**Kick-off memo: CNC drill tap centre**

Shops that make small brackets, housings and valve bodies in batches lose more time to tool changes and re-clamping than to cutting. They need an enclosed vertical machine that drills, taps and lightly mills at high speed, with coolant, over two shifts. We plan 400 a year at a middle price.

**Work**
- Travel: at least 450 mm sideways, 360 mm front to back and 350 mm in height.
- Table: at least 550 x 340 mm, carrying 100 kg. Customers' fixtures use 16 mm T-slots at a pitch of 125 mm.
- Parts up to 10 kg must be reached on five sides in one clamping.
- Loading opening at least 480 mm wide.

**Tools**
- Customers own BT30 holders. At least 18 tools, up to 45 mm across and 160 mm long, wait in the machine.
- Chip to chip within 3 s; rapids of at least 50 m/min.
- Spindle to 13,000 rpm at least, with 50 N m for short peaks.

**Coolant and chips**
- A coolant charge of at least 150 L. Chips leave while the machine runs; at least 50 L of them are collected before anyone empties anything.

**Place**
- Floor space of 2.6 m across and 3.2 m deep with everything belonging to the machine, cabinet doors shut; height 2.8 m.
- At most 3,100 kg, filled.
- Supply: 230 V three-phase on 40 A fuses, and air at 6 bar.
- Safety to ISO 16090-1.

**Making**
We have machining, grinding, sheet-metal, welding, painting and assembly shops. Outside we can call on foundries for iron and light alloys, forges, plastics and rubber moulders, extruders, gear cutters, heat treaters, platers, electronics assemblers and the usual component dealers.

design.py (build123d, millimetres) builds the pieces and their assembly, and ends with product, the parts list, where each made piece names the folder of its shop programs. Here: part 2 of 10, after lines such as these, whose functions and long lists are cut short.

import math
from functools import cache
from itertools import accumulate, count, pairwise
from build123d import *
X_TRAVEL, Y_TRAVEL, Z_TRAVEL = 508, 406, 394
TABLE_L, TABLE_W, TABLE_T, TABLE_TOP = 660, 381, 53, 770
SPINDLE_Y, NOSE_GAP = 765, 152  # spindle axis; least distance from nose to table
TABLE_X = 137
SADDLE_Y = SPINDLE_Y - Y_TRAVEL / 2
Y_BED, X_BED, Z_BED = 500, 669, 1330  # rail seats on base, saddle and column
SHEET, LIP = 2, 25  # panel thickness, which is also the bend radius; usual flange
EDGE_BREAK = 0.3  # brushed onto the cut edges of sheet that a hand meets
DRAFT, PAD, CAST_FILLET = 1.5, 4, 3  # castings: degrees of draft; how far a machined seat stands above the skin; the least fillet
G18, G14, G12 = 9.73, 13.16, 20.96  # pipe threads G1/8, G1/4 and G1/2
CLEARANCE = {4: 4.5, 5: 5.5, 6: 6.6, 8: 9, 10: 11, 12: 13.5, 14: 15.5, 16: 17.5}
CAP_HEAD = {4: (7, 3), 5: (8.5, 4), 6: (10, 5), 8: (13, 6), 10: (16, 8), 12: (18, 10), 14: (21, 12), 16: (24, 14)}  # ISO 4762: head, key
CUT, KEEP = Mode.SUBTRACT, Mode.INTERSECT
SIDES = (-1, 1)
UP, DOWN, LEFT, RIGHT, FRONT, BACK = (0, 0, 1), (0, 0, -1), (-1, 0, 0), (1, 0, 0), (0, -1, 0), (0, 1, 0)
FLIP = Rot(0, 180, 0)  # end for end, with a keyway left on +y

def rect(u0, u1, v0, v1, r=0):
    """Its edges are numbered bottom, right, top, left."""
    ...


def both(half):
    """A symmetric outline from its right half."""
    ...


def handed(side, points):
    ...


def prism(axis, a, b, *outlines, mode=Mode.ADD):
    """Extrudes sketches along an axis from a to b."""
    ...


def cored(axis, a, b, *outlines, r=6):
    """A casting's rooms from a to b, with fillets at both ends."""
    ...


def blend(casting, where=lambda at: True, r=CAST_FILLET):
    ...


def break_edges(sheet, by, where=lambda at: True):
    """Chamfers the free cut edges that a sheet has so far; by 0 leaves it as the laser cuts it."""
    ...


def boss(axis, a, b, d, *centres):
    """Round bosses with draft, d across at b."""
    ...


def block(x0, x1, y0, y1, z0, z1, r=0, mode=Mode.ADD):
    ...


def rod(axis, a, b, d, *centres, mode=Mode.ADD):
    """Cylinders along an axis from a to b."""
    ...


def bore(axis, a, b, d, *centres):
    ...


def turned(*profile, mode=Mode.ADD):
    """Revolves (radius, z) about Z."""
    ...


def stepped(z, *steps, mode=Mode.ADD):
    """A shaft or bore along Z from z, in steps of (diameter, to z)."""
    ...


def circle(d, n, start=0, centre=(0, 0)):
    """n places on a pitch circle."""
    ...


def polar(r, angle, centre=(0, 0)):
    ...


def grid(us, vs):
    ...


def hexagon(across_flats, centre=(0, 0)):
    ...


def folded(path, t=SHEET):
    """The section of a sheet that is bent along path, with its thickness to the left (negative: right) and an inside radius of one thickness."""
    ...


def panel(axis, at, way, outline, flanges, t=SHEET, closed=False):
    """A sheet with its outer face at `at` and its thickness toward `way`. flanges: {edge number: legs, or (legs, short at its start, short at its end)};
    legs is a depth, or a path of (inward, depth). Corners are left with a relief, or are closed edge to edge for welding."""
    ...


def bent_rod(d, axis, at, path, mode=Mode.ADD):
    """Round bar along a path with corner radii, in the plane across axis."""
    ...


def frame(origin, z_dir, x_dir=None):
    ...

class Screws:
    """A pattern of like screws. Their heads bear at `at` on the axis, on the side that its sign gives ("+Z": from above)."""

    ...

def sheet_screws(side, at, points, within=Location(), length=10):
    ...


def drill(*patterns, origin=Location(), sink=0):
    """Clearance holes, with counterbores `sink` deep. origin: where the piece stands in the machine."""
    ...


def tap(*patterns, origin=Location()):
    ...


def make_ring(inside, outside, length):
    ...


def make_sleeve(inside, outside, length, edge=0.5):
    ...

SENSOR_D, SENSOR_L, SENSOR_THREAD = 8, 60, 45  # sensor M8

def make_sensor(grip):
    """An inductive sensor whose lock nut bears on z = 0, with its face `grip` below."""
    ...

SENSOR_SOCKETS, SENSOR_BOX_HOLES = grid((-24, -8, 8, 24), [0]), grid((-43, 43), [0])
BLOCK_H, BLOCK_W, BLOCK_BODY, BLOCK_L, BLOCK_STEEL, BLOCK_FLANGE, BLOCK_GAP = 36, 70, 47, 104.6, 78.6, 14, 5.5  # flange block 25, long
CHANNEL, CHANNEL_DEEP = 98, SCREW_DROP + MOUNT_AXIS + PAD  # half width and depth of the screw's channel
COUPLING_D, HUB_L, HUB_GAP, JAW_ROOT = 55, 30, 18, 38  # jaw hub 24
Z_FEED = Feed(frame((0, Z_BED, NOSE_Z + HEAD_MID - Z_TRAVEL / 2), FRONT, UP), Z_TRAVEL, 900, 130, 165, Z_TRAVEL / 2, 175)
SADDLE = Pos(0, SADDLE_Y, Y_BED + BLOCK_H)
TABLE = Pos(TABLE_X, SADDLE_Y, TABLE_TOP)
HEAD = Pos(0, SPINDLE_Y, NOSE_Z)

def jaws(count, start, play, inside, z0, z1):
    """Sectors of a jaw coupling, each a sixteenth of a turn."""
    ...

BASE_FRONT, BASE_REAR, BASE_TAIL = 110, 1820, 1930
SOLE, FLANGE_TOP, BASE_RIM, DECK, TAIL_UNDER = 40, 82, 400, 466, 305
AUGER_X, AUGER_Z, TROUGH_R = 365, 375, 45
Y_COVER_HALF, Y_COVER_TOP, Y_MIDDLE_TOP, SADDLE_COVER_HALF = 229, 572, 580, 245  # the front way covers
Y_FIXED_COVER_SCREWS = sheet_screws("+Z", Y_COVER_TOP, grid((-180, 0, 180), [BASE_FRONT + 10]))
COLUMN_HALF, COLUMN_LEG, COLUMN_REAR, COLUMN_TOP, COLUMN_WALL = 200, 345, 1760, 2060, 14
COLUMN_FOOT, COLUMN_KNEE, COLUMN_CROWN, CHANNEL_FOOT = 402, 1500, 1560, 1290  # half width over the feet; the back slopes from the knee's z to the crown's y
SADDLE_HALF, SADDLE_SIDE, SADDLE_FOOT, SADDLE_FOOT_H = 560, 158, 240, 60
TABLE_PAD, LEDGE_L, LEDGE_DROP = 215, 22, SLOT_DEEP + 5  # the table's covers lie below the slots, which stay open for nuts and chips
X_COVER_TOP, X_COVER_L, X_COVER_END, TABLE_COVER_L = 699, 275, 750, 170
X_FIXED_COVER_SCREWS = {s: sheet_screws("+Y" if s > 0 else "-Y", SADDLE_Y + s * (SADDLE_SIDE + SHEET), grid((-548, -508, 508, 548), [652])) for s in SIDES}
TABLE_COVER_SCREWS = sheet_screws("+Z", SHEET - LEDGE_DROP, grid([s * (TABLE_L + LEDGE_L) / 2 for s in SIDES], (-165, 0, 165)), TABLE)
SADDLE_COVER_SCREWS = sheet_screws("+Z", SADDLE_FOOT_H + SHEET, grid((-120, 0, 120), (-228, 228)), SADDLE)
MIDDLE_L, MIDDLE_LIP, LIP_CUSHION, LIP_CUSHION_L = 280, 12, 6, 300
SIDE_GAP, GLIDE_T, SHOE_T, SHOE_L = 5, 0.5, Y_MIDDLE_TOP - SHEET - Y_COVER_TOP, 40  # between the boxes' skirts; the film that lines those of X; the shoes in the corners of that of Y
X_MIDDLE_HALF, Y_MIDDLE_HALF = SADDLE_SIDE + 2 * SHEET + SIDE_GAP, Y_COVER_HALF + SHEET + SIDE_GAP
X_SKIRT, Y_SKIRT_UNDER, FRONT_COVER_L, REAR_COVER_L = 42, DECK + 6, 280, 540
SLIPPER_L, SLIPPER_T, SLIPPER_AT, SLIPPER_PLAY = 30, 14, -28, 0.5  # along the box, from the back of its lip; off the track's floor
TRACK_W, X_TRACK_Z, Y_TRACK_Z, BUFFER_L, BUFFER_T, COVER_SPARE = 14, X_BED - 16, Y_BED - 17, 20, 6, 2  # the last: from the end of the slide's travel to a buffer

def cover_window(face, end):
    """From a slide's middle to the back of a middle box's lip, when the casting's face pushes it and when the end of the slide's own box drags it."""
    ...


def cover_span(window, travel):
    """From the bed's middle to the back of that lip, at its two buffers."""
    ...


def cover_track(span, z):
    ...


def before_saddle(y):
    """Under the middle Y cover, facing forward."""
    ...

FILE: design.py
def across_saddle(side, x):
    """Under the middle X cover of that side, facing outward."""
    return frame((side * x, SADDLE_Y, X_COVER_TOP), UP, (side, 0, 0))


X_WINDOW, Y_WINDOW = cover_window(TABLE_PAD, TABLE_L / 2 + TABLE_COVER_L), cover_window(SADDLE_FOOT, SADDLE_FOOT + FRONT_COVER_L)
X_COVER_SPAN, Y_COVER_SPAN = cover_span(X_WINDOW, X_TRAVEL), cover_span(Y_WINDOW, Y_TRAVEL)
LEFT_COVER_AT, RIGHT_COVER_AT, FRONT_COVER_AT = X_WINDOW[1] - TABLE_X, X_WINDOW[0] + TABLE_X, Y_WINDOW[0] + SPINDLE_Y - SADDLE_Y
X_MIDDLES, Y_MIDDLE = [across_saddle(s, at) for s, at in zip(SIDES, (LEFT_COVER_AT, RIGHT_COVER_AT))], before_saddle(FRONT_COVER_AT)
X_TRACKS, Y_TRACK = [handed(s, cover_track(X_COVER_SPAN, X_TRACK_Z - SADDLE.position.Z)) for s in SIDES], [(SPINDLE_Y - y, *rest) for y, *rest in cover_track(Y_COVER_SPAN, Y_TRACK_Z)]
MIDDLE_BOXES = [  # place, half width, the tracks' z from the place (negative: below), and the box's travel from there
    *[(place, X_MIDDLE_HALF, X_TRACK_Z - X_COVER_TOP, [end - at for end in X_COVER_SPAN]) for place, at in zip(X_MIDDLES, (LEFT_COVER_AT, RIGHT_COVER_AT))],
    (Y_MIDDLE, Y_MIDDLE_HALF, Y_TRACK_Z - Y_MIDDLE.position.Z, [end - FRONT_COVER_AT for end in Y_COVER_SPAN])]
SLIPPERS = [place * frame((SLIPPER_AT, s * half, z), (0, s, 0), RIGHT) for (place, half, z, _), s in grid(MIDDLE_BOXES, SIDES)]
SLIPPER_SCREWS = [sheet_screws("+Z", 0, [(0, 0)], place) for place in SLIPPERS]
TRACK_BUFFERS = [place * frame((end + SLIPPER_AT + way * SLIPPER_L / 2, s * (half - SHEET - SLIPPER_T - SLIPPER_PLAY), z), (0, s, 0), (way, 0, 0))
                 for (place, half, z, travel), s in grid(MIDDLE_BOXES, SIDES) for way, end in zip(SIDES, travel)]


@cache
def make_x_fixed_cover():
    with BuildPart() as cover:
        panel("Z", -GLIDE_T, -1, rect(-X_COVER_L, 0, -SADDLE_SIDE - SHEET, SADDLE_SIDE + SHEET), {0: 58, 1: 58, 2: 58})
        drill(*X_FIXED_COVER_SCREWS.values(), origin=Pos(X_COVER_END, SADDLE_Y, X_COVER_TOP))
    return cover.part


@cache
def make_middle_cover(k, skirt):
    """Its skirts run on as two ears, which carry the slippers."""
    place, half, z, _ = MIDDLE_BOXES[k]
    with BuildPart() as cover:
        panel("Z", SHEET, -1, rect(SHEET, MIDDLE_L, -half, half), {0: skirt, 2: skirt, 3: -MIDDLE_LIP})
        for s in SIDES:
            prism("Y", s * half, s * (half - SHEET), [(SLIPPER_AT - 12, z - 11, 6), (18, z - 11), (18, z + 32), (SLIPPER_AT - 12, z + 32, 20)])
        drill(*SLIPPER_SCREWS[2 * k:2 * k + 2], origin=place)
    return cover.part


def make_x_middle_cover():
    return make_middle_cover(1, X_SKIRT)


def make_y_middle_cover():
    return make_middle_cover(2, Y_MIDDLE_TOP - Y_SKIRT_UNDER)


@cache
def make_cover_slipper():
    """About its screw, on which it lines up with the track."""
    with BuildPart() as slipper:
        block(-SLIPPER_L / 2, SLIPPER_L / 2, 0.1 - TRACK_W / 2, TRACK_W / 2 - 0.1, -SHEET - SLIPPER_T, -SHEET, r=2)
        bore("Z", -SHEET - SLIPPER_T, 0, 5)
    return slipper.part


@cache
def make_track_buffer():
    with BuildPart() as buffer:
        block(0, BUFFER_L, -TRACK_W / 2, TRACK_W / 2, 0, BUFFER_T, r=5)
    return buffer.part


@cache
def make_lip_cushion():
    top = SHEET + MIDDLE_LIP
    with BuildPart() as cushion:
        prism("Y", -LIP_CUSHION_L / 2, LIP_CUSHION_L / 2, rect(-LIP_CUSHION, SHEET + LIP_CUSHION, 2 * SHEET, top + 2, 2))
        block(0, SHEET, -LIP_CUSHION_L, LIP_CUSHION_L, 0, top, mode=CUT)
    return cushion.part


@cache
def make_glide_film():
    side, hem = X_MIDDLE_HALF - SHEET, SHEET - X_SKIRT
    with BuildPart() as film:
        prism("X", 10, MIDDLE_L, both([(side - GLIDE_T, -GLIDE_T, SHEET - GLIDE_T), (side - GLIDE_T, hem), (side, hem), (side, 0, SHEET)]))
    return film.part


@cache
def make_table_cover():
    top = TABLE_TOP + SHEET - LEDGE_DROP
    skirt, lip = top - X_BED + 11, top - X_COVER_TOP - SHEET - 3
    with BuildPart() as cover:
        panel("Z", SHEET - LEDGE_DROP, -1, rect(TABLE_L / 2 + 1, TABLE_L / 2 + TABLE_COVER_L, -188, 188), {0: skirt, 1: lip, 2: skirt})
        drill(TABLE_COVER_SCREWS, origin=TABLE)
    return cover.part


def make_y_fixed_cover():
    skirt = Y_COVER_TOP - Y_SKIRT_UNDER
    with BuildPart() as cover:
        panel("Z", Y_COVER_TOP, -1, rect(-Y_COVER_HALF, Y_COVER_HALF, 28, 300), {0: 60, 1: skirt, 3: skirt})
        drill(Y_FIXED_COVER_SCREWS)
    return cover.part


@cache
def make_glide_shoe():
    """It lies in a corner of the middle Y cover, and bears on the fixed cover's top and side."""
    side, cheek = Y_MIDDLE_HALF - SHEET, Y_COVER_HALF + 1
    with BuildPart() as shoe:
        prism("X", -SHOE_L / 2, SHOE_L / 2, [(side - LIP, 0), (side, 0, SHEET), (side, -LIP), (cheek, -LIP), (cheek, -SHOE_T), (side - LIP, -SHOE_T)])
    return shoe.part


def make_saddle_cover(side, reach):
    """The front one ends in a wiper lip; the rear one runs through the column's arch."""
    half = SADDLE_COVER_HALF
    with BuildPart() as cover:
        panel("Z", SADDLE_FOOT_H + SHEET, -1, rect(-half, half, side * (SADDLE_FOOT - 22), side * (SADDLE_FOOT + reach)), {1: 124, 2: 16, 3: 124})
        drill(SADDLE_COVER_SCREWS, origin=SADDLE)
    return cover.part


@cache
def make_wiper(length, high):
    """Stuck to the end of a cover, whose face is x = 0; its lip rides on the cover below."""
    with BuildPart() as wiper:
        prism("Y", -length / 2, length / 2, [(0, high), (0, 3), (4, 0), (5, 0), (3, 4), (3, high)])
    return wiper.part


SADDLE_COVER_TOP, ARCH_WIPER_H = Y_BED + BLOCK_H + SADDLE_FOOT_H + SHEET, 25
Z_APRON_SCREWS = sheet_screws("-Y", Z_BED - SHEET, grid((-188, 188), (680, 960)))


def make_z_apron():
    with BuildPart() as apron:
        prism("Z", SADDLE_COVER_TOP + ARCH_WIPER_H + 1, 1012, folded([(-198, Z_BED), (-173, Z_BED), (-173, Z_BED - 28), (173, Z_BED - 28), (173, Z_BED), (198, Z_BED)], -SHEET))
        drill(Z_APRON_SCREWS)
    return apron.part


# ---- Chip augers and the trough behind the base
TROUGH_REAR, TROUGH_HALF, TROUGH_FLOOR, TROUGH_T = 2225, 425, 285, 3
TROUGH_FRONT, TROUGH_GASKET_T = BASE_TAIL + 1.6, 2  # the gasket is squeezed by a fifth
TROUGH_MOUTHS = [[(x + u, *rest) for u, *rest in both([(TROUGH_R, AUGER_Z - TROUGH_R, TROUGH_R), (TROUGH_R, AUGER_Z + TROUGH_R, 15)])] for x in (-AUGER_X, AUGER_X)]
AUGER_BAR, AUGER_COIL, AUGER_PITCH, AUGER_TURNS, AUGER_START = 12, 74, 84, 22, 212
AUGER_SHANK, AUGER_PLUG = 32, (AUGER_START - 8, AUGER_START + 52)  # the hub's shank passes over the spout; the coil is welded to its plug
AUGERS = [frame((s * AUGER_X, TROUGH_REAR, AUGER_Z), FRONT, RIGHT) for s in SIDES]
DRAIN_D, DRAIN_L, DRAIN_AT = 60, 40, (2000, TROUGH_FLOOR + 34)  # the last in y and z
CHANNEL_DRAIN = rect(-70, 70, Y_BED - CHANNEL_DEEP, Y_BED - CHANNEL_DEEP + 40, 6)
# Each auger carries the chips over a screen, where the coolant leaves them, and pushes them up a ramp and through a spout into a wheeled bin
SPOUT, SPOUT_WALL, SPOUT_Y, SPOUT_UNDER = 100, 3, 2130, TROUGH_FLOOR - 4  # screens and spouts under the augers' ends
RAMP_RISE, RAMP_RUN = 22, 50  # the spouts' rims stand above the screens and the drain's crown
SPOUT_L, SCREEN_FLAT = AUGER_Z - TROUGH_R + RAMP_RISE - SPOUT_UNDER, TROUGH_R * math.tan(math.radians(22.5))
RAMPS = [frame((s * AUGER_X, SPOUT_Y - SPOUT / 2 - RAMP_RUN, AUGER_Z - TROUGH_R), (0, -RAMP_RISE, RAMP_RUN), RIGHT) for s in SIDES]
BIN_HANDLE = Pos(0, TROUGH_REAR, 60) * Rot(0, 0, 180)
BIN_HALF, BIN_FRONT, BIN_UNDER, BIN_TOP = TROUGH_HALF - 3, 1935, 20, SPOUT_UNDER - 4  # the wheeled chip bin
BIN_SWITCH = frame((-TROUGH_HALF, BIN_FRONT + 22, BIN_TOP), LEFT, FRONT)
BIN_SWITCH_SCREWS = sheet_screws("+Z", 4, grid([0], (75, 100)), BIN_SWITCH)
GEAR_MOTOR_HOLES = circle(85, 4, 45)
TROUGH_SCREWS = Screws(8, 20, "+Y", TROUGH_FRONT + TROUGH_T, both([(90, 350), (270, 350), (395, 442)]))
AUGER_MOTOR_SCREWS = Screws(6, 16, "-Y", TROUGH_REAR - TROUGH_T, [(s * AUGER_X + u, AUGER_Z + v) for s in SIDES for u, v in GEAR_MOTOR_HOLES])
AUGER_HUB_SCREWS = Screws(6, 30, "+Z", AUGER_Z + AUGER_SHANK / 2 - 2, grid((-AUGER_X, AUGER_X), [TROUGH_REAR - 28]))
AUGER_GUARDS = [Pos(0, (BASE_TAIL + TROUGH_REAR) / 2, DECK) * Rot(0, 0, a) for a in (180, 0)]
GUARD_SCREWS = [sheet_screws("+X", TROUGH_HALF + SHEET, grid((-100, 100), [-16]), place) for place in AUGER_GUARDS]


def make_chip_trough():
    with BuildPart() as trough:
        prism("X", TROUGH_T - TROUGH_HALF, TROUGH_HALF - TROUGH_T, folded([(TROUGH_FRONT, DECK), (TROUGH_FRONT, TROUGH_FLOOR), (TROUGH_REAR, TROUGH_FLOOR), (TROUGH_REAR, DECK)], TROUGH_T))
        prism("Y", TROUGH_FRONT, TROUGH_FRONT + TROUGH_T, *TROUGH_MOUTHS, CHANNEL_DRAIN, mode=CUT)
        bore("Y", TROUGH_REAR - 5, TROUGH_REAR, 30, (-AUGER_X, AUGER_Z), (AUGER_X, AUGER_Z))
        with BuildSketch(Plane.XY.offset(TROUGH_FLOOR)), Locations(*grid((-AUGER_X, AUGER_X), [SPOUT_Y])):
            RectangleRounded(SPOUT + 0.2, SPOUT + 0.2, 2 * SPOUT_WALL)
        extrude(amount=TROUGH_T, mode=CUT)
        drill(TROUGH_SCREWS, AUGER_MOTOR_SCREWS)
    return trough.part


@cache
def make_trough_end(side):
    """The right one has the drain."""
    top = DECK - TROUGH_T
    with BuildPart() as end:
        prism("X", side * TROUGH_HALF, side * (TROUGH_HALF - TROUGH_T), [(TROUGH_FRONT, top, 1), (TROUGH_FRONT, TROUGH_FLOOR, 2 * TROUGH_T), (TROUGH_REAR, TROUGH_FLOOR, 2 * TROUGH_T), (TROUGH_REAR, top, 1)])
        bore("X", 0, TROUGH_HALF, DRAIN_D + 0.2, DRAIN_AT)
        tap(*GUARD_SCREWS, BIN_SWITCH_SCREWS)
    return end.part


def make_trough_gasket():
    with BuildPart() as gasket:
        prism("Y", BASE_TAIL, BASE_TAIL + TROUGH_GASKET_T, rect(TROUGH_T - TROUGH_HALF, TROUGH_HALF - TROUGH_T, TAIL_UNDER + 10, DECK, 4))
        prism("Y", BASE_TAIL, BASE_TAIL + TROUGH_GASKET_T, *TROUGH_MOUTHS, CHANNEL_DRAIN, mode=CUT)
        drill(TROUGH_SCREWS)
    return gasket.part


@cache
def make_auger_guard(edge=EDGE_BREAK):
    half = (TROUGH_REAR - BASE_TAIL) / 2
    with BuildPart() as guard:  # the two meet in the middle and shut the whole trough
        prism("Y", -half, half, folded([(TROUGH_HALF, -30), (TROUGH_HALF, 0), (0.5, 0)], -SHEET))
        prism("Z", 0, SHEET, *[rect(240, TROUGH_HALF - 40, y - 3, y + 3, 3) for y in range(-100, 101, 25)], mode=CUT)
        drill(GUARD_SCREWS[1], origin=AUGER_GUARDS[1])
        break_edges(guard, edge)
    return guard.part


@cache
def make_auger_screen():
    """About the auger's axis, from the trough's front wall."""
    length, flat = SPOUT_Y - SPOUT / 2 - TROUGH_FRONT - TROUGH_T, SCREEN_FLAT
    with BuildPart() as screen:
        prism("Y", 0, length, folded(both([(TROUGH_R, 42), (TROUGH_R, -flat), (flat, -TROUGH_R)])))
        with Locations(*[Rot(0, a, 0) for a in (-45, 0, 45)]):
            prism("Z", -TROUGH_R - SHEET - 1, 1 - TROUGH_R, *[rect(-12, 12, y, y + 3) for y in range(10, 135, 8)], mode=CUT)
    return screen.part


@cache
def make_screen_ramp():
    """It is welded across the whole screen. What drips from the chips on it runs back or through its slots."""
    slope = math.hypot(RAMP_RISE, RAMP_RUN)
    with BuildPart() as ramp:
        prism("Z", 0, SHEET, both([(SCREEN_FLAT - SHEET, 0, 2), (SCREEN_FLAT + 1, slope / RAMP_RISE), (SCREEN_FLAT + RAMP_RISE, slope)]))
        prism("Z", 0, SHEET, *[rect(x - 1.5, x + 1.5, 8, slope - 8) for x in range(-16, 17, 8)], mode=CUT)
    return ramp.part


@cache
def make_chip_spout():
    with BuildPart() as spout:
        with BuildSketch():
            RectangleRounded(SPOUT, SPOUT, 2 * SPOUT_WALL)
            RectangleRounded(SPOUT - 2 * SPOUT_WALL, SPOUT - 2 * SPOUT_WALL, SPOUT_WALL, mode=CUT)
        extrude(amount=SPOUT_L)
    return spout.part


def make_chip_bin():
    with BuildPart() as tub:
        prism("Y", BIN_FRONT + SHEET, TROUGH_REAR - SHEET, folded(both([(BIN_HALF, BIN_TOP), (BIN_HALF, BIN_UNDER)]), -SHEET))
    return tub.part


@cache
def make_bin_end(edge=EDGE_BREAK):
    with BuildPart() as end:
        prism("Y", 0, SHEET, rect(-BIN_HALF, BIN_HALF, BIN_UNDER, BIN_TOP, 4))
        break_edges(end, edge)
    return end.part


def make_bin_switch():
    """It stops the augers as soon as the bin leaves the spouts."""
    with BuildPart() as switch:
        block(-18, 18, 20, 110, 0, 4, r=4)
        block(-20, 20, -42, 26, 0, 40, r=4)
        rod("Y", 26, 40, 12, (0, 22))
        drill(BIN_SWITCH_SCREWS, origin=BIN_SWITCH)
    return switch.part


def make_drain_spigot():
    return make_ring(DRAIN_D - 4, DRAIN_D, DRAIN_L)


@cache
def make_auger():
    with BuildPart() as auger:
        coil = Wire([Edge.make_helix(AUGER_PITCH, AUGER_PITCH, AUGER_COIL / 2, (0, 0, k * AUGER_PITCH)) for k in range(AUGER_TURNS)])
        with BuildSketch(Plane(coil @ 0, z_dir=BACK)):
            Circle(AUGER_BAR / 2)
        sweep(path=coil, is_frenet=True)
    return auger.part


@cache
def make_auger_hub():
    shank, plug, (back, front) = AUGER_SHANK / 2, (AUGER_COIL - AUGER_BAR) / 2 - 0.1, AUGER_PLUG
    with BuildPart() as hub:
        turned((0, 12), (shank, 12), (shank, back - 10), (plug, back), (plug, front), (8, front + 20), (0, front + 20))
        bore("Z", 12, 46, 20)
        bore("Y", -AUGER_COIL, 0, 6, (0, 28))
        bore("Y", 0, shank, CLEARANCE[6], (0, 28))
        bore("Y", shank - 2, AUGER_COIL, 11, (0, 28))
    return hub.part


@cache
def make_auger_motor():
    with BuildPart() as motor:
        block(-50, 50, -50, 62, -85, 0, r=12)
        rod("Y", 62, 215, 90, (0, -50))
        bore("Z", -60, 0, 20.2)
        bore("Z", -16, 0, 6, *GEAR_MOTOR_HOLES)
    return motor.part


def make_auger_motor_shaft():
    with BuildPart() as shaft:
        rod("Z", -55, 44, 20)
        bore("Y", -10, 10, 6.2, (0, 28))
    return shaft.part


# ---- Head and spindle, about the middle of the nose face
HEAD_BACK = Z_BED - BLOCK_H - SPINDLE_Y
HEAD_UNDER, HEAD_DECK, HEAD_TOP, PLATE_UNDER, PLATE_TOP = 70, 250, 450, 90, 540
HEAD_COVER_HALF, HEAD_COVER_FACE, HEAD_COVER_FRONT, HEAD_COVER_SEAM, HEAD_COVER_BACK, HEAD_COVER_TOP = 130, 81, -139, -40, 485, 1038
HEAD_COVER_SIDES = {-1: HEAD_COVER_HALF - 10, 1: HEAD_COVER_HALF}  # behind the seam the left side steps in, to pass the tool changer
CARTRIDGE, CARTRIDGE_FLANGE, CARTRIDGE_BOLTS = 110, 150, 130
NOSE_D, NOSE_L, SPACER_L, REAR_SEAT, SHAFT_TOP = 64, 25, 20, 215, 375
CAP_UNDER, FLANGE_UNDER, FLANGE_FLAT, HEAD_PLATE = 8, 46, 72, 28
PORT_Z, PURGE_AT, PURGE_Z, PASSAGE = 54, (-12, 46), 15, 3  # air goes into the labyrinth
HOUSING_END, CAP_NIP = NOSE_L - 3, 0.2  # the nose cap's pilot bears on the outer ring, and its flange stays clear of the housing
CAP_FACE, PURGE_SEAL, PURGE_SEAL_ROOM = HOUSING_END - CAP_NIP, (4, 1.5), (7.5, 1)
PURGE_ANGLE = math.degrees(math.atan2(PURGE_AT[1], PURGE_AT[0]))
ARM_SWING = 41  # from its park to the tools; spindle and pockets turn their keys that far to meet the arm's
SPINDLE = HEAD * Rot(0, 0, ARM_SWING)
FRONT_BEARING, REAR_BEARING = (50, 80, 16, 8.7, 19), (40, 68, 15, 8.12, 17)  # 7010, 7008: bore, outside, width, ball, balls
FRONT_LOCK_NUT, REAR_LOCK_NUT = (50, 70, 14), (40, 58, 14)
FRONT_SEATS = (NOSE_L, NOSE_L + FRONT_BEARING[2] + SPACER_L)
FRONT_PAIR = [HEAD * frame((0, 0, NOSE_L + FRONT_BEARING[2]), DOWN), HEAD * Pos(0, 0, FRONT_SEATS[1])]  # back to back
REAR_PAIR = [HEAD * frame((0, 0, REAR_SEAT + REAR_BEARING[2]), way) for way in (DOWN, UP)]
FRONT_NUT_Z, REAR_NUT_Z = FRONT_SEATS[1] + FRONT_BEARING[2], REAR_SEAT + 2 * REAR_BEARING[2]
GAUGE_D, TAPER, TAPER_L, KEY_W, GROOVE_Z = 31.75, 7 / 24, 48.4, 15.9, -13.6  # BT30 spindle
BALL_D, BALL_R, GRIPPER_D, STUD_NECK, STUD_NECK_TOP = 6, 6.5, 19, 7, 16  # four balls under the knob of a BT30 pull stud
BALL_Z = TAPER_L + STUD_NECK_TOP + BALL_R - STUD_NECK / 2 - BALL_D / math.sqrt(2)  # they bear on its 45 degree shoulder
BALL_HOLE, BALL_SEAT, DRILL_POINT = 6.1, 5.2, 118  # each hole ends in the drill's cone, whose lips keep the ball out of the empty socket
BALL_HOLE_Z, GRIPPER_MOUTH, STUD_SOCKET = BALL_Z + (BALL_HOLE - BALL_D) / 2, 58, 11.3
STACK_Z, STACK_L, STACK_PAIRS, DISC_SPRING_T, DRAWBAR_D, CROSS_PIN_Z = 94, 174, 52, 1.5, 12, 288
RELEASE_GAP, DRAWBAR_STROKE, KNOCK_OUT, CLAMP_RESERVE = 2, 6, 0.5, 1.2  # the last: how much further the bar rises without a tool
SKIRT_D, GUIDE_PIN_Z, AIR_PORT, PISTON_SENSOR_AT, DRAWBAR_SENSOR_AT = 72, 299, (0, -42), (30, -30), (-62, 279)  # the last in y and z
RELEASE_D, PISTON_D, PISTON_EYE, RELEASE_SPLIT, PISTON_UNDER, PISTON_TOP, RELEASE_TOP = 148, 120, 48, 294, 313, 328, 340  # 5.7 kN at 6 bar
RELEASE_BOLTS, EYE_END, SENSOR_TIP, SENSOR_TIP_L = 134, PISTON_UNDER - 10, 6.5, 7  # the piston sensor's tip is sealed in a plain bore
PISTON_SEAL_Z, DRAWBAR_SENSOR_GRIP, PISTON_SENSOR_GRIP = (PISTON_UNDER + PISTON_TOP) / 2, 26, RELEASE_TOP - PISTON_TOP
CROSS_PIN, GUIDE_PIN, GUIDE_SLOT_END = (10, 70), (4, 10), GUIDE_PIN_Z + RELEASE_GAP + DRAWBAR_STROKE + 2.5
PIN_SLOT_R = CROSS_PIN[0] / 2 + 0.05
MOTOR_SPIGOT, MOTOR_BOLTS, MOTOR_SHAFT = 150, 215, 28
SPINDLE_HUB_Z, HUB_SCREW_AT = SHAFT_TOP - HUB_L, (-21.8, 9)
HEAD_ROOMS = [(110, 295), (306, HEAD_BACK - HEAD_PLATE)]

CARTRIDGE_SCREWS = Screws(8, 40, "-Z", FLANGE_UNDER, circle(CARTRIDGE_BOLTS, 6), HEAD)
NOSE_CAP_SCREWS = Screws(6, 16, "-Z", 15, circle(95, 6, 15), HEAD)
DRIVE_KEY_SCREWS = Screws(5, 16, "-Z", -3, circle(49, 2), SPINDLE)
HUB_SCREW = Screws(6, 16, "-Y", -6, [HUB_SCREW_AT], HEAD * Pos(0, 0, SPINDLE_HUB_Z))
RELEASE_SCREWS = Screws(6, 100, "+Z", RELEASE_TOP, circle(RELEASE_BOLTS, 4, 45), HEAD)
SPINDLE_MOTOR_SCREWS = Screws(12, 35, "+Z", HEAD_TOP + 16, circle(MOTOR_BOLTS, 4, 45), HEAD)
COVER_BOSSES, COVER_BOSS_D = grid((60, 400), (150, 400)), 15  # slim enough for the walls to feed them
HEAD_COVER_SCREWS = {s: sheet_screws("+X" if s > 0 else "-X", s * HEAD_COVER_SIDES[s], COVER_BOSSES, HEAD) for s in SIDES}
HEAD_LID_SCREWS = sheet_screws("-Y", HEAD_COVER_FRONT, grid((-58, 58), [HEAD_COVER_TOP - 12]), HEAD)
HEAD_SIDE_SCREW = sheet_screws("-X", -HEAD_COVER_SIDES[-1], [(HEAD_COVER_BACK - 30, HEAD_COVER_TOP - 14)], HEAD)  # it ties the side's free corner to the lid
Z_COVER_END, Z_COVERS = -315, [HEAD, HEAD * Pos(0, 0, PLATE_UNDER + PLATE_TOP) * FLIP]
Z_COVER_SCREWS, Z_TOP_COVER_SCREWS = (sheet_screws("-Z", PLATE_UNDER - SHEET, grid((-130, 0, 130), [HEAD_BACK - 18]), place) for place in Z_COVERS)
NOZZLE_BAR_SCREWS = Screws(6, 35, "-Z", HEAD_UNDER - 24, grid([96], (-62, -38)), HEAD)
NOZZLE_X, NOZZLE_YS, NOZZLE_BAR_END, GALLERY_Z = 96, (-15, 30), 60, HEAD_UNDER - 11
HEAD_SENSOR_BOX = HEAD * frame((88, 300, 385), RIGHT, BACK)
HEAD_BOX_SCREWS = Screws(5, 16, "+Z", 6, SENSOR_BOX_HOLES, HEAD_SENSOR_BOX)


def over_nose(z):
    return HEAD * Pos(0, 0, z)


def head_casting():
    plate, chamber = HEAD_BACK - HEAD_PLATE, both([(70, -98, 12), (98, -70, 12), (98, 98, 15)])
    with BuildPart() as head:
        prism("Z", HEAD_UNDER, HEAD_TOP, both([(75, -110, 10), (110, -75, 10), (110, 110, 15)]))
        block(-88, 88, 100, plate, PLATE_UNDER, HEAD_TOP)
        prism("Y", plate, HEAD_BACK, rect(-170, 170, PLATE_UNDER, PLATE_TOP, 10))
        for s in SIDES:  # gussets to the upper blocks, and the cover's bosses
            prism("X", s * 70, s * 82, [(330, HEAD_TOP), (plate, HEAD_TOP), (plate, PLATE_TOP - 10)])
            boss("X", s * 80, s * (HEAD_COVER_SIDES[s] - SHEET), COVER_BOSS_D, *COVER_BOSSES)
        for a, b in HEAD_ROOMS:
            cored("Z", PLATE_UNDER + 12, HEAD_TOP - 12, rect(-77, 77, a, b, 15))
            block(-42, 42, (a + b) / 2 - 55, (a + b) / 2 + 55, HEAD_TOP - 12, HEAD_TOP, r=40, mode=CUT)
            bore("X", -88, 88, 90, ((a + b) / 2, 270))  # core holes, also for the sling
        cored("Z", 105, 222, chamber)
        cored("Z", HEAD_DECK - PAD, HEAD_TOP - 26, chamber)
        rod("Z", HEAD_DECK - PAD, HEAD_DECK, RELEASE_D)
        stepped(HEAD_UNDER, (CARTRIDGE - 10, HEAD_DECK + 10), (MOTOR_SPIGOT - 10, HEAD_TOP), mode=CUT)
        prism("Y", -110, -90, rect(-50, 50, HEAD_DECK + 4, 414, 15), mode=CUT)  # window to the coupling and release unit
        prism("Y", 90, 120, rect(-45, 45, 125, 200, 25), mode=CUT)  # the lower chamber's core is drawn through it
        blend(head)
    return head.part


def make_head():
    with BuildPart() as head:
        add(head_casting())
        stepped(HEAD_UNDER, (CARTRIDGE, HEAD_DECK), (MOTOR_SPIGOT, HEAD_TOP), mode=CUT)
        drill(Z_FEED.block_screws, origin=HEAD)
        drill(Z_FEED.yoke_screws, origin=HEAD, sink=10)
        tap(CARTRIDGE_SCREWS, RELEASE_SCREWS, SPINDLE_MOTOR_SCREWS, Z_COVER_SCREWS, Z_TOP_COVER_SCREWS, NOZZLE_BAR_SCREWS, HEAD_BOX_SCREWS, MAST_SCREWS, Z_FEED.meter_screws, *HEAD_COVER_SCREWS.values(), origin=HEAD)
    return head.part


def head_cover_plan(inset=0):
    slant = inset * math.tan(math.radians(22.5))
    chamfer_end = HEAD_COVER_FRONT + HEAD_COVER_HALF - HEAD_COVER_FACE
    return both([(HEAD_COVER_HALF - inset, HEAD_COVER_BACK), (HEAD_COVER_HALF - inset, chamfer_end + slant), (HEAD_COVER_FACE - slant, HEAD_COVER_FRONT + inset)])


def make_head_cover():
    with BuildPart() as cover:
        prism("Z", HEAD_UNDER, HEAD_COVER_TOP, folded([*head_cover_plan()[:-1], (-HEAD_COVER_HALF, HEAD_COVER_SEAM)], -SHEET))
        drill(HEAD_LID_SCREWS, *HEAD_COVER_SCREWS.values(), origin=HEAD)
    return cover.part


HEAD_COVER_STEP = [(SHEET - HEAD_COVER_SIDES[-1], y) for y in (HEAD_COVER_SEAM, HEAD_COVER_BACK)]


def make_head_cover_side():
    with BuildPart() as side:  # its flange is welded to the cover, whose full U is too deep for the brake
        prism("Z", HEAD_UNDER, HEAD_COVER_TOP, folded([(-HEAD_COVER_HALF, HEAD_COVER_SEAM), *HEAD_COVER_STEP]))
        drill(HEAD_COVER_SCREWS[-1], HEAD_SIDE_SCREW, origin=HEAD)
    return side.part


def make_head_lid(edge=EDGE_BREAK):
    with BuildPart() as lid:
        panel("Z", HEAD_COVER_TOP, -1, [*head_cover_plan(SHEET)[:-1], (SHEET - HEAD_COVER_HALF, HEAD_COVER_SEAM), *HEAD_COVER_STEP], {0: LIP, 2: LIP, 6: LIP, 7: LIP})
        prism("Z", HEAD_COVER_TOP - SHEET, HEAD_COVER_TOP, *[rect(-70, 70, y - 4, y + 4, 4) for y in range(-60, 61, 20)], mode=CUT)  # the motor's air outlet
        tap(HEAD_LID_SCREWS, HEAD_SIDE_SCREW, origin=HEAD)
        break_edges(lid, edge)
    return lid.part


@cache
def make_z_cover():
    with BuildPart() as cover:
        panel("Y", HEAD_BACK - 4, 1, rect(-185, 185, Z_COVER_END, PLATE_UNDER - SHEET), {1: 28, 2: -22, 3: 28})
        drill(Z_COVER_SCREWS, origin=HEAD)
    return cover.part


def make_z_top_cover():
    """It stands on the head, end for end, and runs out through the roof; mast and drag chain fill its notch."""
    with BuildPart() as cover:
        add(make_z_cover())
        prism("Y", HEAD_BACK - 4, HEAD_BACK, rect(-CHAIN_X - 41, 41 - CHAIN_X, Z_COVER_END - 10, -20, 6), mode=CUT)
    return cover.part


def taper_radius(z):
    return (GAUGE_D - TAPER * z) / 2


def bearing_journal(d, shoulder, nut, end):
    """A relief at the shoulder, the ground seat, and the lock nut's thread with its relief."""
    seat, r = d / 2 + 0.006, d / 2
    return [(r - 0.3, shoulder), (r - 0.3, shoulder + 2), (seat, shoulder + 2), (seat, nut - 2), (r - 1.2, nut - 2), (r - 1.2, nut + 2), (r, nut + 2), (r, end - 1), (r - 1, end)]


SHAFT_THREADS = [(FRONT_BEARING[0], FRONT_NUT_Z + 2, FRONT_NUT_Z + 16), (REAR_BEARING[0], REAR_NUT_Z + 2, REAR_NUT_Z + 16)]  # M50 x 1.5 and M40 x 1.5
HUB_SEAT, STACK_BORE, TAPER_END, STACK_FLOOR = 33.99, 25.5, 43, 6


def make_spindle_shaft():
    front, rear = (end for d, start, end in SHAFT_THREADS)
    sleeve, recess = GRIPPER_D / 2, GRIPPER_D / 2 + 2.5
    with BuildPart() as shaft:
        turned((0, 0), (NOSE_D / 2 - 0.5, 0), (NOSE_D / 2, 0.5), (NOSE_D / 2, NOSE_L), *bearing_journal(FRONT_BEARING[0], NOSE_L, FRONT_NUT_Z, front), (23, front), (23, REAR_SEAT),
               *bearing_journal(REAR_BEARING[0], REAR_SEAT, REAR_NUT_Z, rear), (18.5, rear), (18.5, SPINDLE_HUB_Z),
               (HUB_SEAT / 2, SPINDLE_HUB_Z), (HUB_SEAT / 2, SHAFT_TOP - 1.5), (HUB_SEAT / 2 - 0.5, SHAFT_TOP), (0, SHAFT_TOP))
        turned((0, 0), (GAUGE_D / 2, 0), (taper_radius(TAPER_END), TAPER_END), (sleeve, TAPER_END + 1), (sleeve, 52), (recess, 54), (recess, 58.4), (sleeve, 61.2), (sleeve, STACK_Z - STACK_FLOOR), (0, STACK_Z - STACK_FLOOR), mode=CUT)  # the balls open into the recess
        stepped(STACK_Z - STACK_FLOOR, (DRAWBAR_D + 0.2, STACK_Z), (STACK_BORE, SHAFT_TOP), mode=CUT)
        prism("Z", 0, 6, *[rect(s * 17, s * NOSE_D, -KEY_W / 2, KEY_W / 2, 3) for s in SIDES], mode=CUT)
        with Locations(Rot(0, 0, -ARM_SWING)):  # the cross pin's slot
            prism("Y", -20, 20, rect(-PIN_SLOT_R, PIN_SLOT_R, CROSS_PIN_Z - PIN_SLOT_R - DRAWBAR_STROKE, CROSS_PIN_Z + PIN_SLOT_R + CLAMP_RESERVE, PIN_SLOT_R), mode=CUT)
        tap(DRIVE_KEY_SCREWS, origin=SPINDLE)
    return shaft.part


@cache
def make_drive_key():
    with BuildPart() as drive_key:
        block(17, 31, -KEY_W / 2, KEY_W / 2, -8, 6, r=3)
        drill(DRIVE_KEY_SCREWS, origin=SPINDLE, sink=5)
    return drive_key.part


def make_spindle_housing():
    body, rim, top = CARTRIDGE / 2 - 0.01, CARTRIDGE_FLANGE / 2, HEAD_DECK - 1
    front, rear = FRONT_BEARING[1] / 2, REAR_BEARING[1] / 2 + 0.005  # the rear pair floats
    with BuildPart() as housing:
        turned((front + 0.5, HOUSING_END), (CARTRIDGE / 2, HOUSING_END), (CARTRIDGE / 2, FLANGE_UNDER), (rim - 1, FLANGE_UNDER), (rim, FLANGE_UNDER + 1), (rim, HEAD_UNDER), (body, HEAD_UNDER), (body, top - 3), (body - 1, top),
               (rear + 0.5, top), (rear, top - 1), (rear, REAR_SEAT - 5), (31, REAR_SEAT - 5), (31, 100), (36.5, 100), (36.5, FRONT_NUT_Z),
               (front + 0.4, FRONT_NUT_Z), (front + 0.4, FRONT_NUT_Z - 2), (front, FRONT_NUT_Z - 2), (front, HOUSING_END + 1))
        block(-rim, rim, FLANGE_FLAT, rim, FLANGE_UNDER, HEAD_UNDER, mode=CUT)
        bore("Y", FLANGE_FLAT - 10, FLANGE_FLAT, 6, (PURGE_AT[0], PORT_Z))
        bore("Y", PURGE_AT[1] - 2, FLANGE_FLAT, PASSAGE, (PURGE_AT[0], PORT_Z))
        bore("Z", HOUSING_END, PORT_Z + 2.5, PASSAGE + 0.5, PURGE_AT)
        drill(CARTRIDGE_SCREWS, origin=HEAD)
        tap(NOSE_CAP_SCREWS, origin=HEAD)
    return housing.part

def make_nose_cap():
    """Its bevel presses the arm's lock plunger down."""
    rim, pilot = CARTRIDGE / 2 - 0.5, FRONT_BEARING[1] / 2 - 0.02
    with BuildPart() as cap:
        turned((0, CAP_UNDER), (rim - 7, CAP_UNDER), (rim, CAP_UNDER + 4), (rim, CAP_FACE), (pilot, CAP_FACE), (pilot, NOSE_L - 0.4), (pilot - 0.4, NOSE_L), (0, NOSE_L))
        stepped(CAP_UNDER, (NOSE_D + 0.4, PURGE_Z - 2), (NOSE_D + 5, PURGE_Z + 2), (NOSE_D + 0.4, NOSE_L - 2), (72, NOSE_L), mode=CUT)  # labyrinth with its purge groove
        bore("Z", PURGE_Z - 4, CAP_FACE, PASSAGE + 0.5, PURGE_AT)
        bore("Z", CAP_FACE - PURGE_SEAL_ROOM[1], CAP_FACE, PURGE_SEAL_ROOM[0], PURGE_AT)
        with Locations(Rot(0, 0, PURGE_ANGLE)):
            bore("X", NOSE_D / 2, rim, PASSAGE, (0, PURGE_Z))
        drill(NOSE_CAP_SCREWS, origin=HEAD, sink=10)
    return cap.part


@cache
def make_spindle_outer_ring(inside, outside, width, ball, balls):
    mean = (inside + outside) / 4
    with BuildPart() as ring:
        with BuildSketch(Plane.XZ):  # a high shoulder at the back, relieved at the front
            Polygon((mean + 0.2 * ball, 0), (outside / 2, 0), (outside / 2, width), (mean + 0.47 * ball, width), (mean + 0.47 * ball, width / 2), (mean + 0.2 * ball, width / 2), align=None)
            with Locations((mean, width / 2)):
                Circle(0.52 * ball, mode=CUT)
            with Locations(*grid([mean + 0.14 * ball], (0.5, width - 0.5))):  # the seals that keep the grease in
                Rectangle(0.82 * ball, 0.6)
        revolve(axis=Axis.Z)
        chamfer(ring.edges().filter_by(GeomType.CIRCLE).group_by(SortBy.RADIUS)[-1], 1)
    return ring.part


@cache
def make_spindle_inner_ring(inside, outside, width, ball, balls):
    mean = (inside + outside) / 4
    with BuildPart() as ring:
        with BuildSketch(Plane.XZ):
            Polygon((inside / 2, 0), (mean - 0.3 * ball, 0), (mean - 0.3 * ball, width), (inside / 2, width), align=None)
            with Locations((mean, width / 2)):  # the cage
                Rectangle(0.24 * ball, 0.86 * width)
        revolve(axis=Axis.Z)
        chamfer(ring.edges().filter_by(GeomType.CIRCLE).group_by(SortBy.RADIUS)[0], 1)
        with Locations((0, 0, width / 2)), PolarLocations(mean, balls):
            Sphere(ball / 2)
    return ring.part


def make_inner_spacer():
    return make_sleeve(FRONT_BEARING[0] + 0.05, 59, SPACER_L)


def make_outer_spacer():
    return make_sleeve(70, FRONT_BEARING[1] - 0.05, SPACER_L)


DRAWBAR_TOP, DRAWBAR_THREAD, GRIPPER_TOP = CROSS_PIN_Z - 3, 20, 84  # M12 x 1.25; it stands 6 out of the free stack, so that the nut starts by hand
DRAWBAR_NOTCH, DRAWBAR_KEY, DRAWBAR_KEY_DEEP = (8.2, 2.5), 5, 6  # the cross pin lies in the notch and locks the bar to its nut; a hexagon key holds the bar from the taper
KNOCK_OUT_Z = TAPER_L + 23 + DRAWBAR_STROKE - KNOCK_OUT


def make_drawbar():
    mouth, head, stem = GRIPPER_MOUTH, GRIPPER_D / 2 - 0.03, DRAWBAR_D / 2
    with BuildPart() as bar:
        turned((0, mouth), (head - 0.5, mouth), (head, mouth + 0.5), (head, GRIPPER_TOP - 2), (stem, GRIPPER_TOP + 2), (stem, DRAWBAR_TOP - 0.5), (stem - 0.5, DRAWBAR_TOP), (0, DRAWBAR_TOP))
        bore("Z", mouth, KNOCK_OUT_Z, STUD_SOCKET)  # its floor knocks the tool out of the taper
        prism("Z", KNOCK_OUT_Z, KNOCK_OUT_Z + DRAWBAR_KEY_DEEP, hexagon(DRAWBAR_KEY + 0.1), mode=CUT)
        block(-DRAWBAR_NOTCH[0] / 2, DRAWBAR_NOTCH[0] / 2, -DRAWBAR_D, DRAWBAR_D, DRAWBAR_TOP - DRAWBAR_NOTCH[1], DRAWBAR_TOP, mode=CUT)
        with Locations(*[frame((0, 0, BALL_HOLE_Z), way, UP) for way in (RIGHT, BACK, LEFT, FRONT)]):
            turned((0, BALL_SEAT - BALL_HOLE / 2 / math.tan(math.radians(DRILL_POINT / 2))), (BALL_HOLE / 2, BALL_SEAT), (BALL_HOLE / 2, GRIPPER_D), (0, GRIPPER_D), mode=CUT)
    return bar.part


def make_disc_spring_stack():
    """Nested pairs of discs lie in series, rim on rim and eye on eye; the end ones bear with their rims."""
    eye, rim, pitch = 6.1, 12.5, STACK_L / STACK_PAIRS
    rise = pitch - 2 * DISC_SPRING_T
    outside = [p for k in range(1, STACK_PAIRS, 2) for p in ((rim, k * pitch - rise), (eye + 0.6, k * pitch), (rim, k * pitch + rise))]
    inside = [p for k in range(2, STACK_PAIRS, 2) for p in ((eye, k * pitch - rise), (rim - 0.6, k * pitch), (eye, k * pitch + rise))]
    with BuildPart() as stack:
        turned((eye, rise), (rim - 1.5, 0), (rim, 0), *outside, (rim, STACK_L), (rim - 1.5, STACK_L), (eye, STACK_L - rise), *inside[::-1])
    return stack.part


@cache
def make_gripper_ball():
    with BuildPart() as ball:
        Sphere(BALL_D / 2)
    return ball.part


def make_drawbar_nut():
    under, top, r = STACK_Z + STACK_L, CROSS_PIN_Z + 15, STACK_BORE / 2 - 0.1
    with BuildPart() as nut:
        turned((0, under), (r - 0.5, under), (r, under + 0.5), (r, top - 0.5), (r - 0.5, top), (0, top))
        stepped(under, (DRAWBAR_D, under + DRAWBAR_THREAD), (10.8, top), mode=CUT)
        bore("Y", -13, 13, CROSS_PIN[0], (0, CROSS_PIN_Z))
        block(-13, 13, -2, 2, top - 3, top, mode=CUT)  # for the driver that winds it down
    return nut.part


@cache
def make_pin(d, length):
    with BuildPart() as pin:
        rod("Z", 0, length, d)
        chamfer(pin.edges().filter_by(GeomType.CIRCLE), d / 10)
    return pin.part


def make_release_base():
    y, z = DRAWBAR_SENSOR_AT
    with BuildPart() as base:
        stepped(HEAD_DECK, (RELEASE_D, RELEASE_SPLIT - 3), (PISTON_D - 0.08, RELEASE_SPLIT), (86, PISTON_UNDER - RELEASE_GAP - DRAWBAR_STROKE))  # the cylinder's pilot; the piston's stop
        bore("Z", HEAD_DECK, PISTON_UNDER, SKIRT_D + 4)
        bore("Y", -RELEASE_D, y, 20, (0, z))
        bore("Y", y, 0, SENSOR_D, (0, z))
        bore("Y", -RELEASE_D, 0, 4, (0, GUIDE_PIN_Z))
        drill(RELEASE_SCREWS, origin=HEAD)
    return base.part


def make_release_cylinder():
    eye, wall, rim, mouth = PISTON_EYE / 2, PISTON_D / 2, RELEASE_D / 2, RELEASE_SPLIT - 3
    with BuildPart() as cylinder:
        turned((20, EYE_END), (eye - 1, EYE_END), (eye, EYE_END + 1.7), (eye, PISTON_TOP), (wall, PISTON_TOP), (wall, mouth + 1.7), (wall + 1, mouth), (rim, mouth), (rim, RELEASE_TOP - 1), (rim - 1, RELEASE_TOP), (20, RELEASE_TOP))
        bore("Z", PISTON_TOP, RELEASE_TOP, G18, AIR_PORT)
        with Locations(PISTON_SENSOR_AT):
            stepped(PISTON_TOP, (SENSOR_TIP, PISTON_TOP + SENSOR_TIP_L - 2), (SENSOR_D, RELEASE_TOP), mode=CUT)
        drill(RELEASE_SCREWS, origin=HEAD)
    return cylinder.part


def make_piston_sensor():
    """A pressure-proof sensor, with an O-ring in the groove of its tip."""
    face = -PISTON_SENSOR_GRIP
    with BuildPart() as sensor:
        add(make_sensor(PISTON_SENSOR_GRIP - SENSOR_TIP_L))
        stepped(face, (SENSOR_TIP - 0.05, face + 1.5), (SENSOR_TIP - 2.4, face + 3.5), (SENSOR_TIP - 0.05, face + SENSOR_TIP_L))
    return sensor.part


def make_release_piston():
    middle, foot, eye, rim = PISTON_SEAL_Z, CROSS_PIN_Z + CROSS_PIN[0] / 2 + RELEASE_GAP, PISTON_EYE / 2 + 0.1, PISTON_D / 2 - 0.05
    with BuildPart() as piston:
        turned((eye, foot), (SKIRT_D / 2 - 0.5, foot), (SKIRT_D / 2, foot + 0.5), (SKIRT_D / 2, PISTON_UNDER), (rim, PISTON_UNDER), (rim, PISTON_TOP - 1), (rim - 1, PISTON_TOP),
               (rim - 5, PISTON_TOP), (rim - 6, PISTON_TOP - 1), (eye, PISTON_TOP - 1))  # dished, so that the air reaches the whole face
        turned(*rect(PISTON_D / 2 - 2.5, PISTON_D, middle - 2, middle + 2), mode=CUT)  # grooves for O-rings of 3
        bore("Z", middle - 2, middle + 2, PISTON_EYE + 5)
        block(-2.1, 2.1, -PISTON_D / 2, 5 - SKIRT_D / 2, foot, GUIDE_SLOT_END, r=1.75, mode=CUT)  # a pin in the base keeps it from turning
    return piston.part


def make_o_ring(inside, cord):
    with BuildPart() as ring:
        Torus((inside + cord) / 2, cord / 2)
    return ring.part


def make_spindle_hub():
    """The coupling's half on the hollow shaft: a slit hub, whose screw is reached through the head's window."""
    with BuildPart() as hub:
        rod("Z", 0, HUB_L, COUPLING_D)
        jaws(4, 0, 0.1, JAW_ROOT, HUB_L, HUB_L + HUB_GAP - 2)
        bore("Z", 0, HUB_L, 34)
        block(-COUPLING_D, 0, -0.75, 0.75, 0, 18, mode=CUT)
        block(-COUPLING_D, 0, -COUPLING_D, COUPLING_D, 18, 19.5, mode=CUT)
        bore("Y", -COUPLING_D, -6, CAP_HEAD[6][0] + 0.4, HUB_SCREW_AT)
        bore("Y", -6, 0, CLEARANCE[6], HUB_SCREW_AT)
        bore("Y", 0, COUPLING_D, 6, HUB_SCREW_AT)
    return hub.part


def make_spindle_motor():
    with BuildPart() as motor:
        block(-100, 100, -100, 100, 0, 16, r=20)
        prism("Z", 16, 380, both([(38, -95), (95, -38), (95, 38), (38, 95)]))
        rod("Z", 380, 460, 180)  # fan
        block(-55, 55, 95, 150, 250, 370, r=6)  # terminal box
        rod("Z", -5, 0, MOTOR_SPIGOT)
        bore("Z", -5, 305, MOTOR_SHAFT + 0.2)
        drill(SPINDLE_MOTOR_SCREWS, origin=HEAD * Pos(0, 0, HEAD_TOP))
    return motor.part


@cache
def make_tool():
    """A BT30 holder with its pull stud, collet nut and drill."""
    stud = [(8.25, 0), (8.25, 4), (STUD_NECK / 2, 5), (STUD_NECK / 2, STUD_NECK_TOP), (5.5, 18), (5.5, 21.5), (4, 23), (0, 23)]
    with BuildPart() as tool:
        turned((0, -130), (4, -127.5), (4, -62), (15, -62), (17, -60), (17, -44), (12.5, -44), (12.5, -22), (23, -22), (23, GROOVE_Z - 4), (19, GROOVE_Z - 1.7), (19, GROOVE_Z + 1.7), (23, GROOVE_Z + 4),
               (23, -2), (GAUGE_D / 2, -2), (GAUGE_D / 2, 0), (taper_radius(TAPER_L), TAPER_L), *[(r, TAPER_L + z) for r, z in stud])
        prism("Z", -22, 0, *[rect(s * 16.3, s * 25, -8.05, 8.05) for s in SIDES], mode=CUT)
    return tool.part


def make_nozzle_bar():
    with BuildPart() as bar:
        block(NOZZLE_X - 12, NOZZLE_X + 12, -72, NOZZLE_BAR_END, HEAD_UNDER - 24, HEAD_UNDER, r=2)
        bore("Z", HEAD_UNDER - 24, GALLERY_Z + 3, G14, *grid([NOZZLE_X], NOZZLE_YS))
        bore("Y", NOZZLE_YS[0], NOZZLE_BAR_END, 8.5, (NOZZLE_X, GALLERY_Z))
        bore("Y", NOZZLE_BAR_END - 14, NOZZLE_BAR_END, G14, (NOZZLE_X, GALLERY_Z))
        drill(NOZZLE_BAR_SCREWS, origin=HEAD)
    return bar.part


@cache
def make_nozzle():
    with BuildPart() as nozzle:
        rod("Z", 0, 8, G14)
        prism("Z", -8, 0, hexagon(17))
        bent_rod(12, "Y", 0, [(0, -8), (0, -30, 15), (-28, -44)])
        bent_rod(6, "Y", 0, [(0, 8), (0, -30, 15), (-30, -45)], CUT)
    return nozzle.part


# ---- The head's cables and hoses: up a mast, over a standing drag chain and down the column's back
CHAIN_ROOM_H, CHAIN_ROOM_W, LINK_H, LINK_W, LINK_PITCH, LINK_PIN, LINK_PLAY, CHAIN_END = 25, 57, 35, 73, 50, 10, 0.2, 48  # drag chain 25 x 57
LINK_BEND, LINK_SWING, LINK_STOP = 15, 29, (11, 5)  # degrees between two links as drawn, and between their stops; a stop pin's radius and diameter
CHAIN_X, CHAIN_LEG, CHAIN_BRACKET_T, MAST_T, MAST_Y, MAST_HALF = 128, 4, 5, 3, HEAD_BACK - HEAD_PLATE, 47
CHAIN_BENDS = [0] * CHAIN_LEG + [LINK_BEND] * (180 // LINK_BEND) + [0] * CHAIN_LEG
CHAIN_SPAN = LINK_PITCH / math.tan(math.radians(LINK_BEND / 2)) + LINK_H
CHAIN = frame((CHAIN_X, SPINDLE_Y + MAST_Y + CHAIN_SPAN, COLUMN_TOP + 86), FRONT, UP)  # from the back of its fixed end's pin: x up, z toward the head
*CHAIN_LINKS, CHAIN_TIP = accumulate(CHAIN_BENDS[1:], lambda place, bend: place * Pos(LINK_PITCH, 0) * Rot(0, -bend, 0), initial=CHAIN * Pos(0, 0, LINK_H / 2))
CHAIN_LINES = [(20, 17), (8, 2), (6, -6), (4, -15), (4, -23)]  # diameter and place across the chain
CHAIN_SEATS = [CHAIN * Pos(0, 0, CHAIN_SPAN) * FLIP, CHAIN]  # on the mast and on the column's bracket
CHAIN_CLAMPS = [seat * Pos(-s * (CHAIN_END + 12), 0) for s, seat in zip(SIDES, CHAIN_SEATS)]
CHAIN_CLAMP_SCREWS = [sheet_screws("+Z", 4, grid([0], (-34, 34)), place) for place in CHAIN_CLAMPS]
CHAIN_SCREWS = [Screws(6, 10, "+Z", (LINK_H - CHAIN_ROOM_H) / 2, grid([s * (12 - CHAIN_END)], (-20, 20)), seat, button=True) for s, seat in zip(SIDES, CHAIN_SEATS)]
MAST_SCREWS = Screws(6, 16, "-Y", MAST_Y - MAST_T, grid((CHAIN_X - 25, CHAIN_X + 25), [PLATE_TOP - 13]), HEAD)
CHAIN_BRACKET_SCREWS = Screws(6, 16, "+Z", COLUMN_TOP + CHAIN_BRACKET_T, grid((CHAIN_X - 4, CHAIN_X + 34), [COLUMN_CROWN - 34]))


def chain_cheeks(x0, x1, eye=None, pin=None):
    """A link's side plates. Their outer half ends in an eye and their inner half in a pin, each at the x given."""
    r, lap, (stop_r, stop_d) = LINK_H / 2, (CHAIN_ROOM_W + LINK_W) / 4, LINK_STOP
    wide, (along, across) = (stop_d + LINK_PLAY) / 2, polar(stop_r, LINK_SWING / 2)
    for s in SIDES:
        inner, outer = (s * CHAIN_ROOM_W / 2, s * (lap - LINK_PLAY / 2)), (s * (lap + LINK_PLAY / 2), s * LINK_W / 2)
        prism("Y", inner[0], outer[1], rect(x0, x1, -r, r))
        if eye is not None:
            prism("Y", inner[0], outer[0], rect(eye, eye + r + 0.5, -r, r), mode=CUT)
            rod("Y", *outer, LINK_H, (eye, 0))
            bore("Y", *outer, LINK_PIN + LINK_PLAY, (eye, 0))
            with Locations(Pos(eye, 0) * Rot(0, LINK_SWING / 2, 0)):  # the stop pin's slot
                prism("Y", outer[0], outer[0] + 2.5 * s, rect(along - wide, stop_r + wide, -across - wide, across + wide, wide), mode=CUT)
        if pin is not None:
            prism("Y", inner[1], outer[1], rect(pin - r - 0.5, pin, -r, r), mode=CUT)
            rod("Y", *inner, LINK_H, (pin, 0))
            rod("Y", inner[1], outer[1] - s / 2, LINK_PIN, (pin, 0))
            rod("Y", inner[1], outer[0] + 2 * s, stop_d, (pin + stop_r, 0))


@cache
def make_chain_link():
    with BuildPart() as link:
        chain_cheeks(0, LINK_PITCH, eye=0, pin=LINK_PITCH)
        prism("Y", -CHAIN_ROOM_W / 2, CHAIN_ROOM_W / 2, *[rect(18, 34, s * CHAIN_ROOM_H / 2, s * LINK_H / 2, 1.5) for s in SIDES])  # cross bars
    return link.part


def make_chain_end(side):
    """The end bracket with the pins (-1) or with the eyes (1)."""
    with BuildPart() as end:
        chain_cheeks(0, side * CHAIN_END, **{"pin" if side < 0 else "eye": 0})
        block(side * 20, side * CHAIN_END, -CHAIN_ROOM_W / 2, CHAIN_ROOM_W / 2, -LINK_H / 2, -CHAIN_ROOM_H / 2)
        drill(*CHAIN_SCREWS, origin=CHAIN_LINKS[0] if side < 0 else CHAIN_TIP)
    return end.part
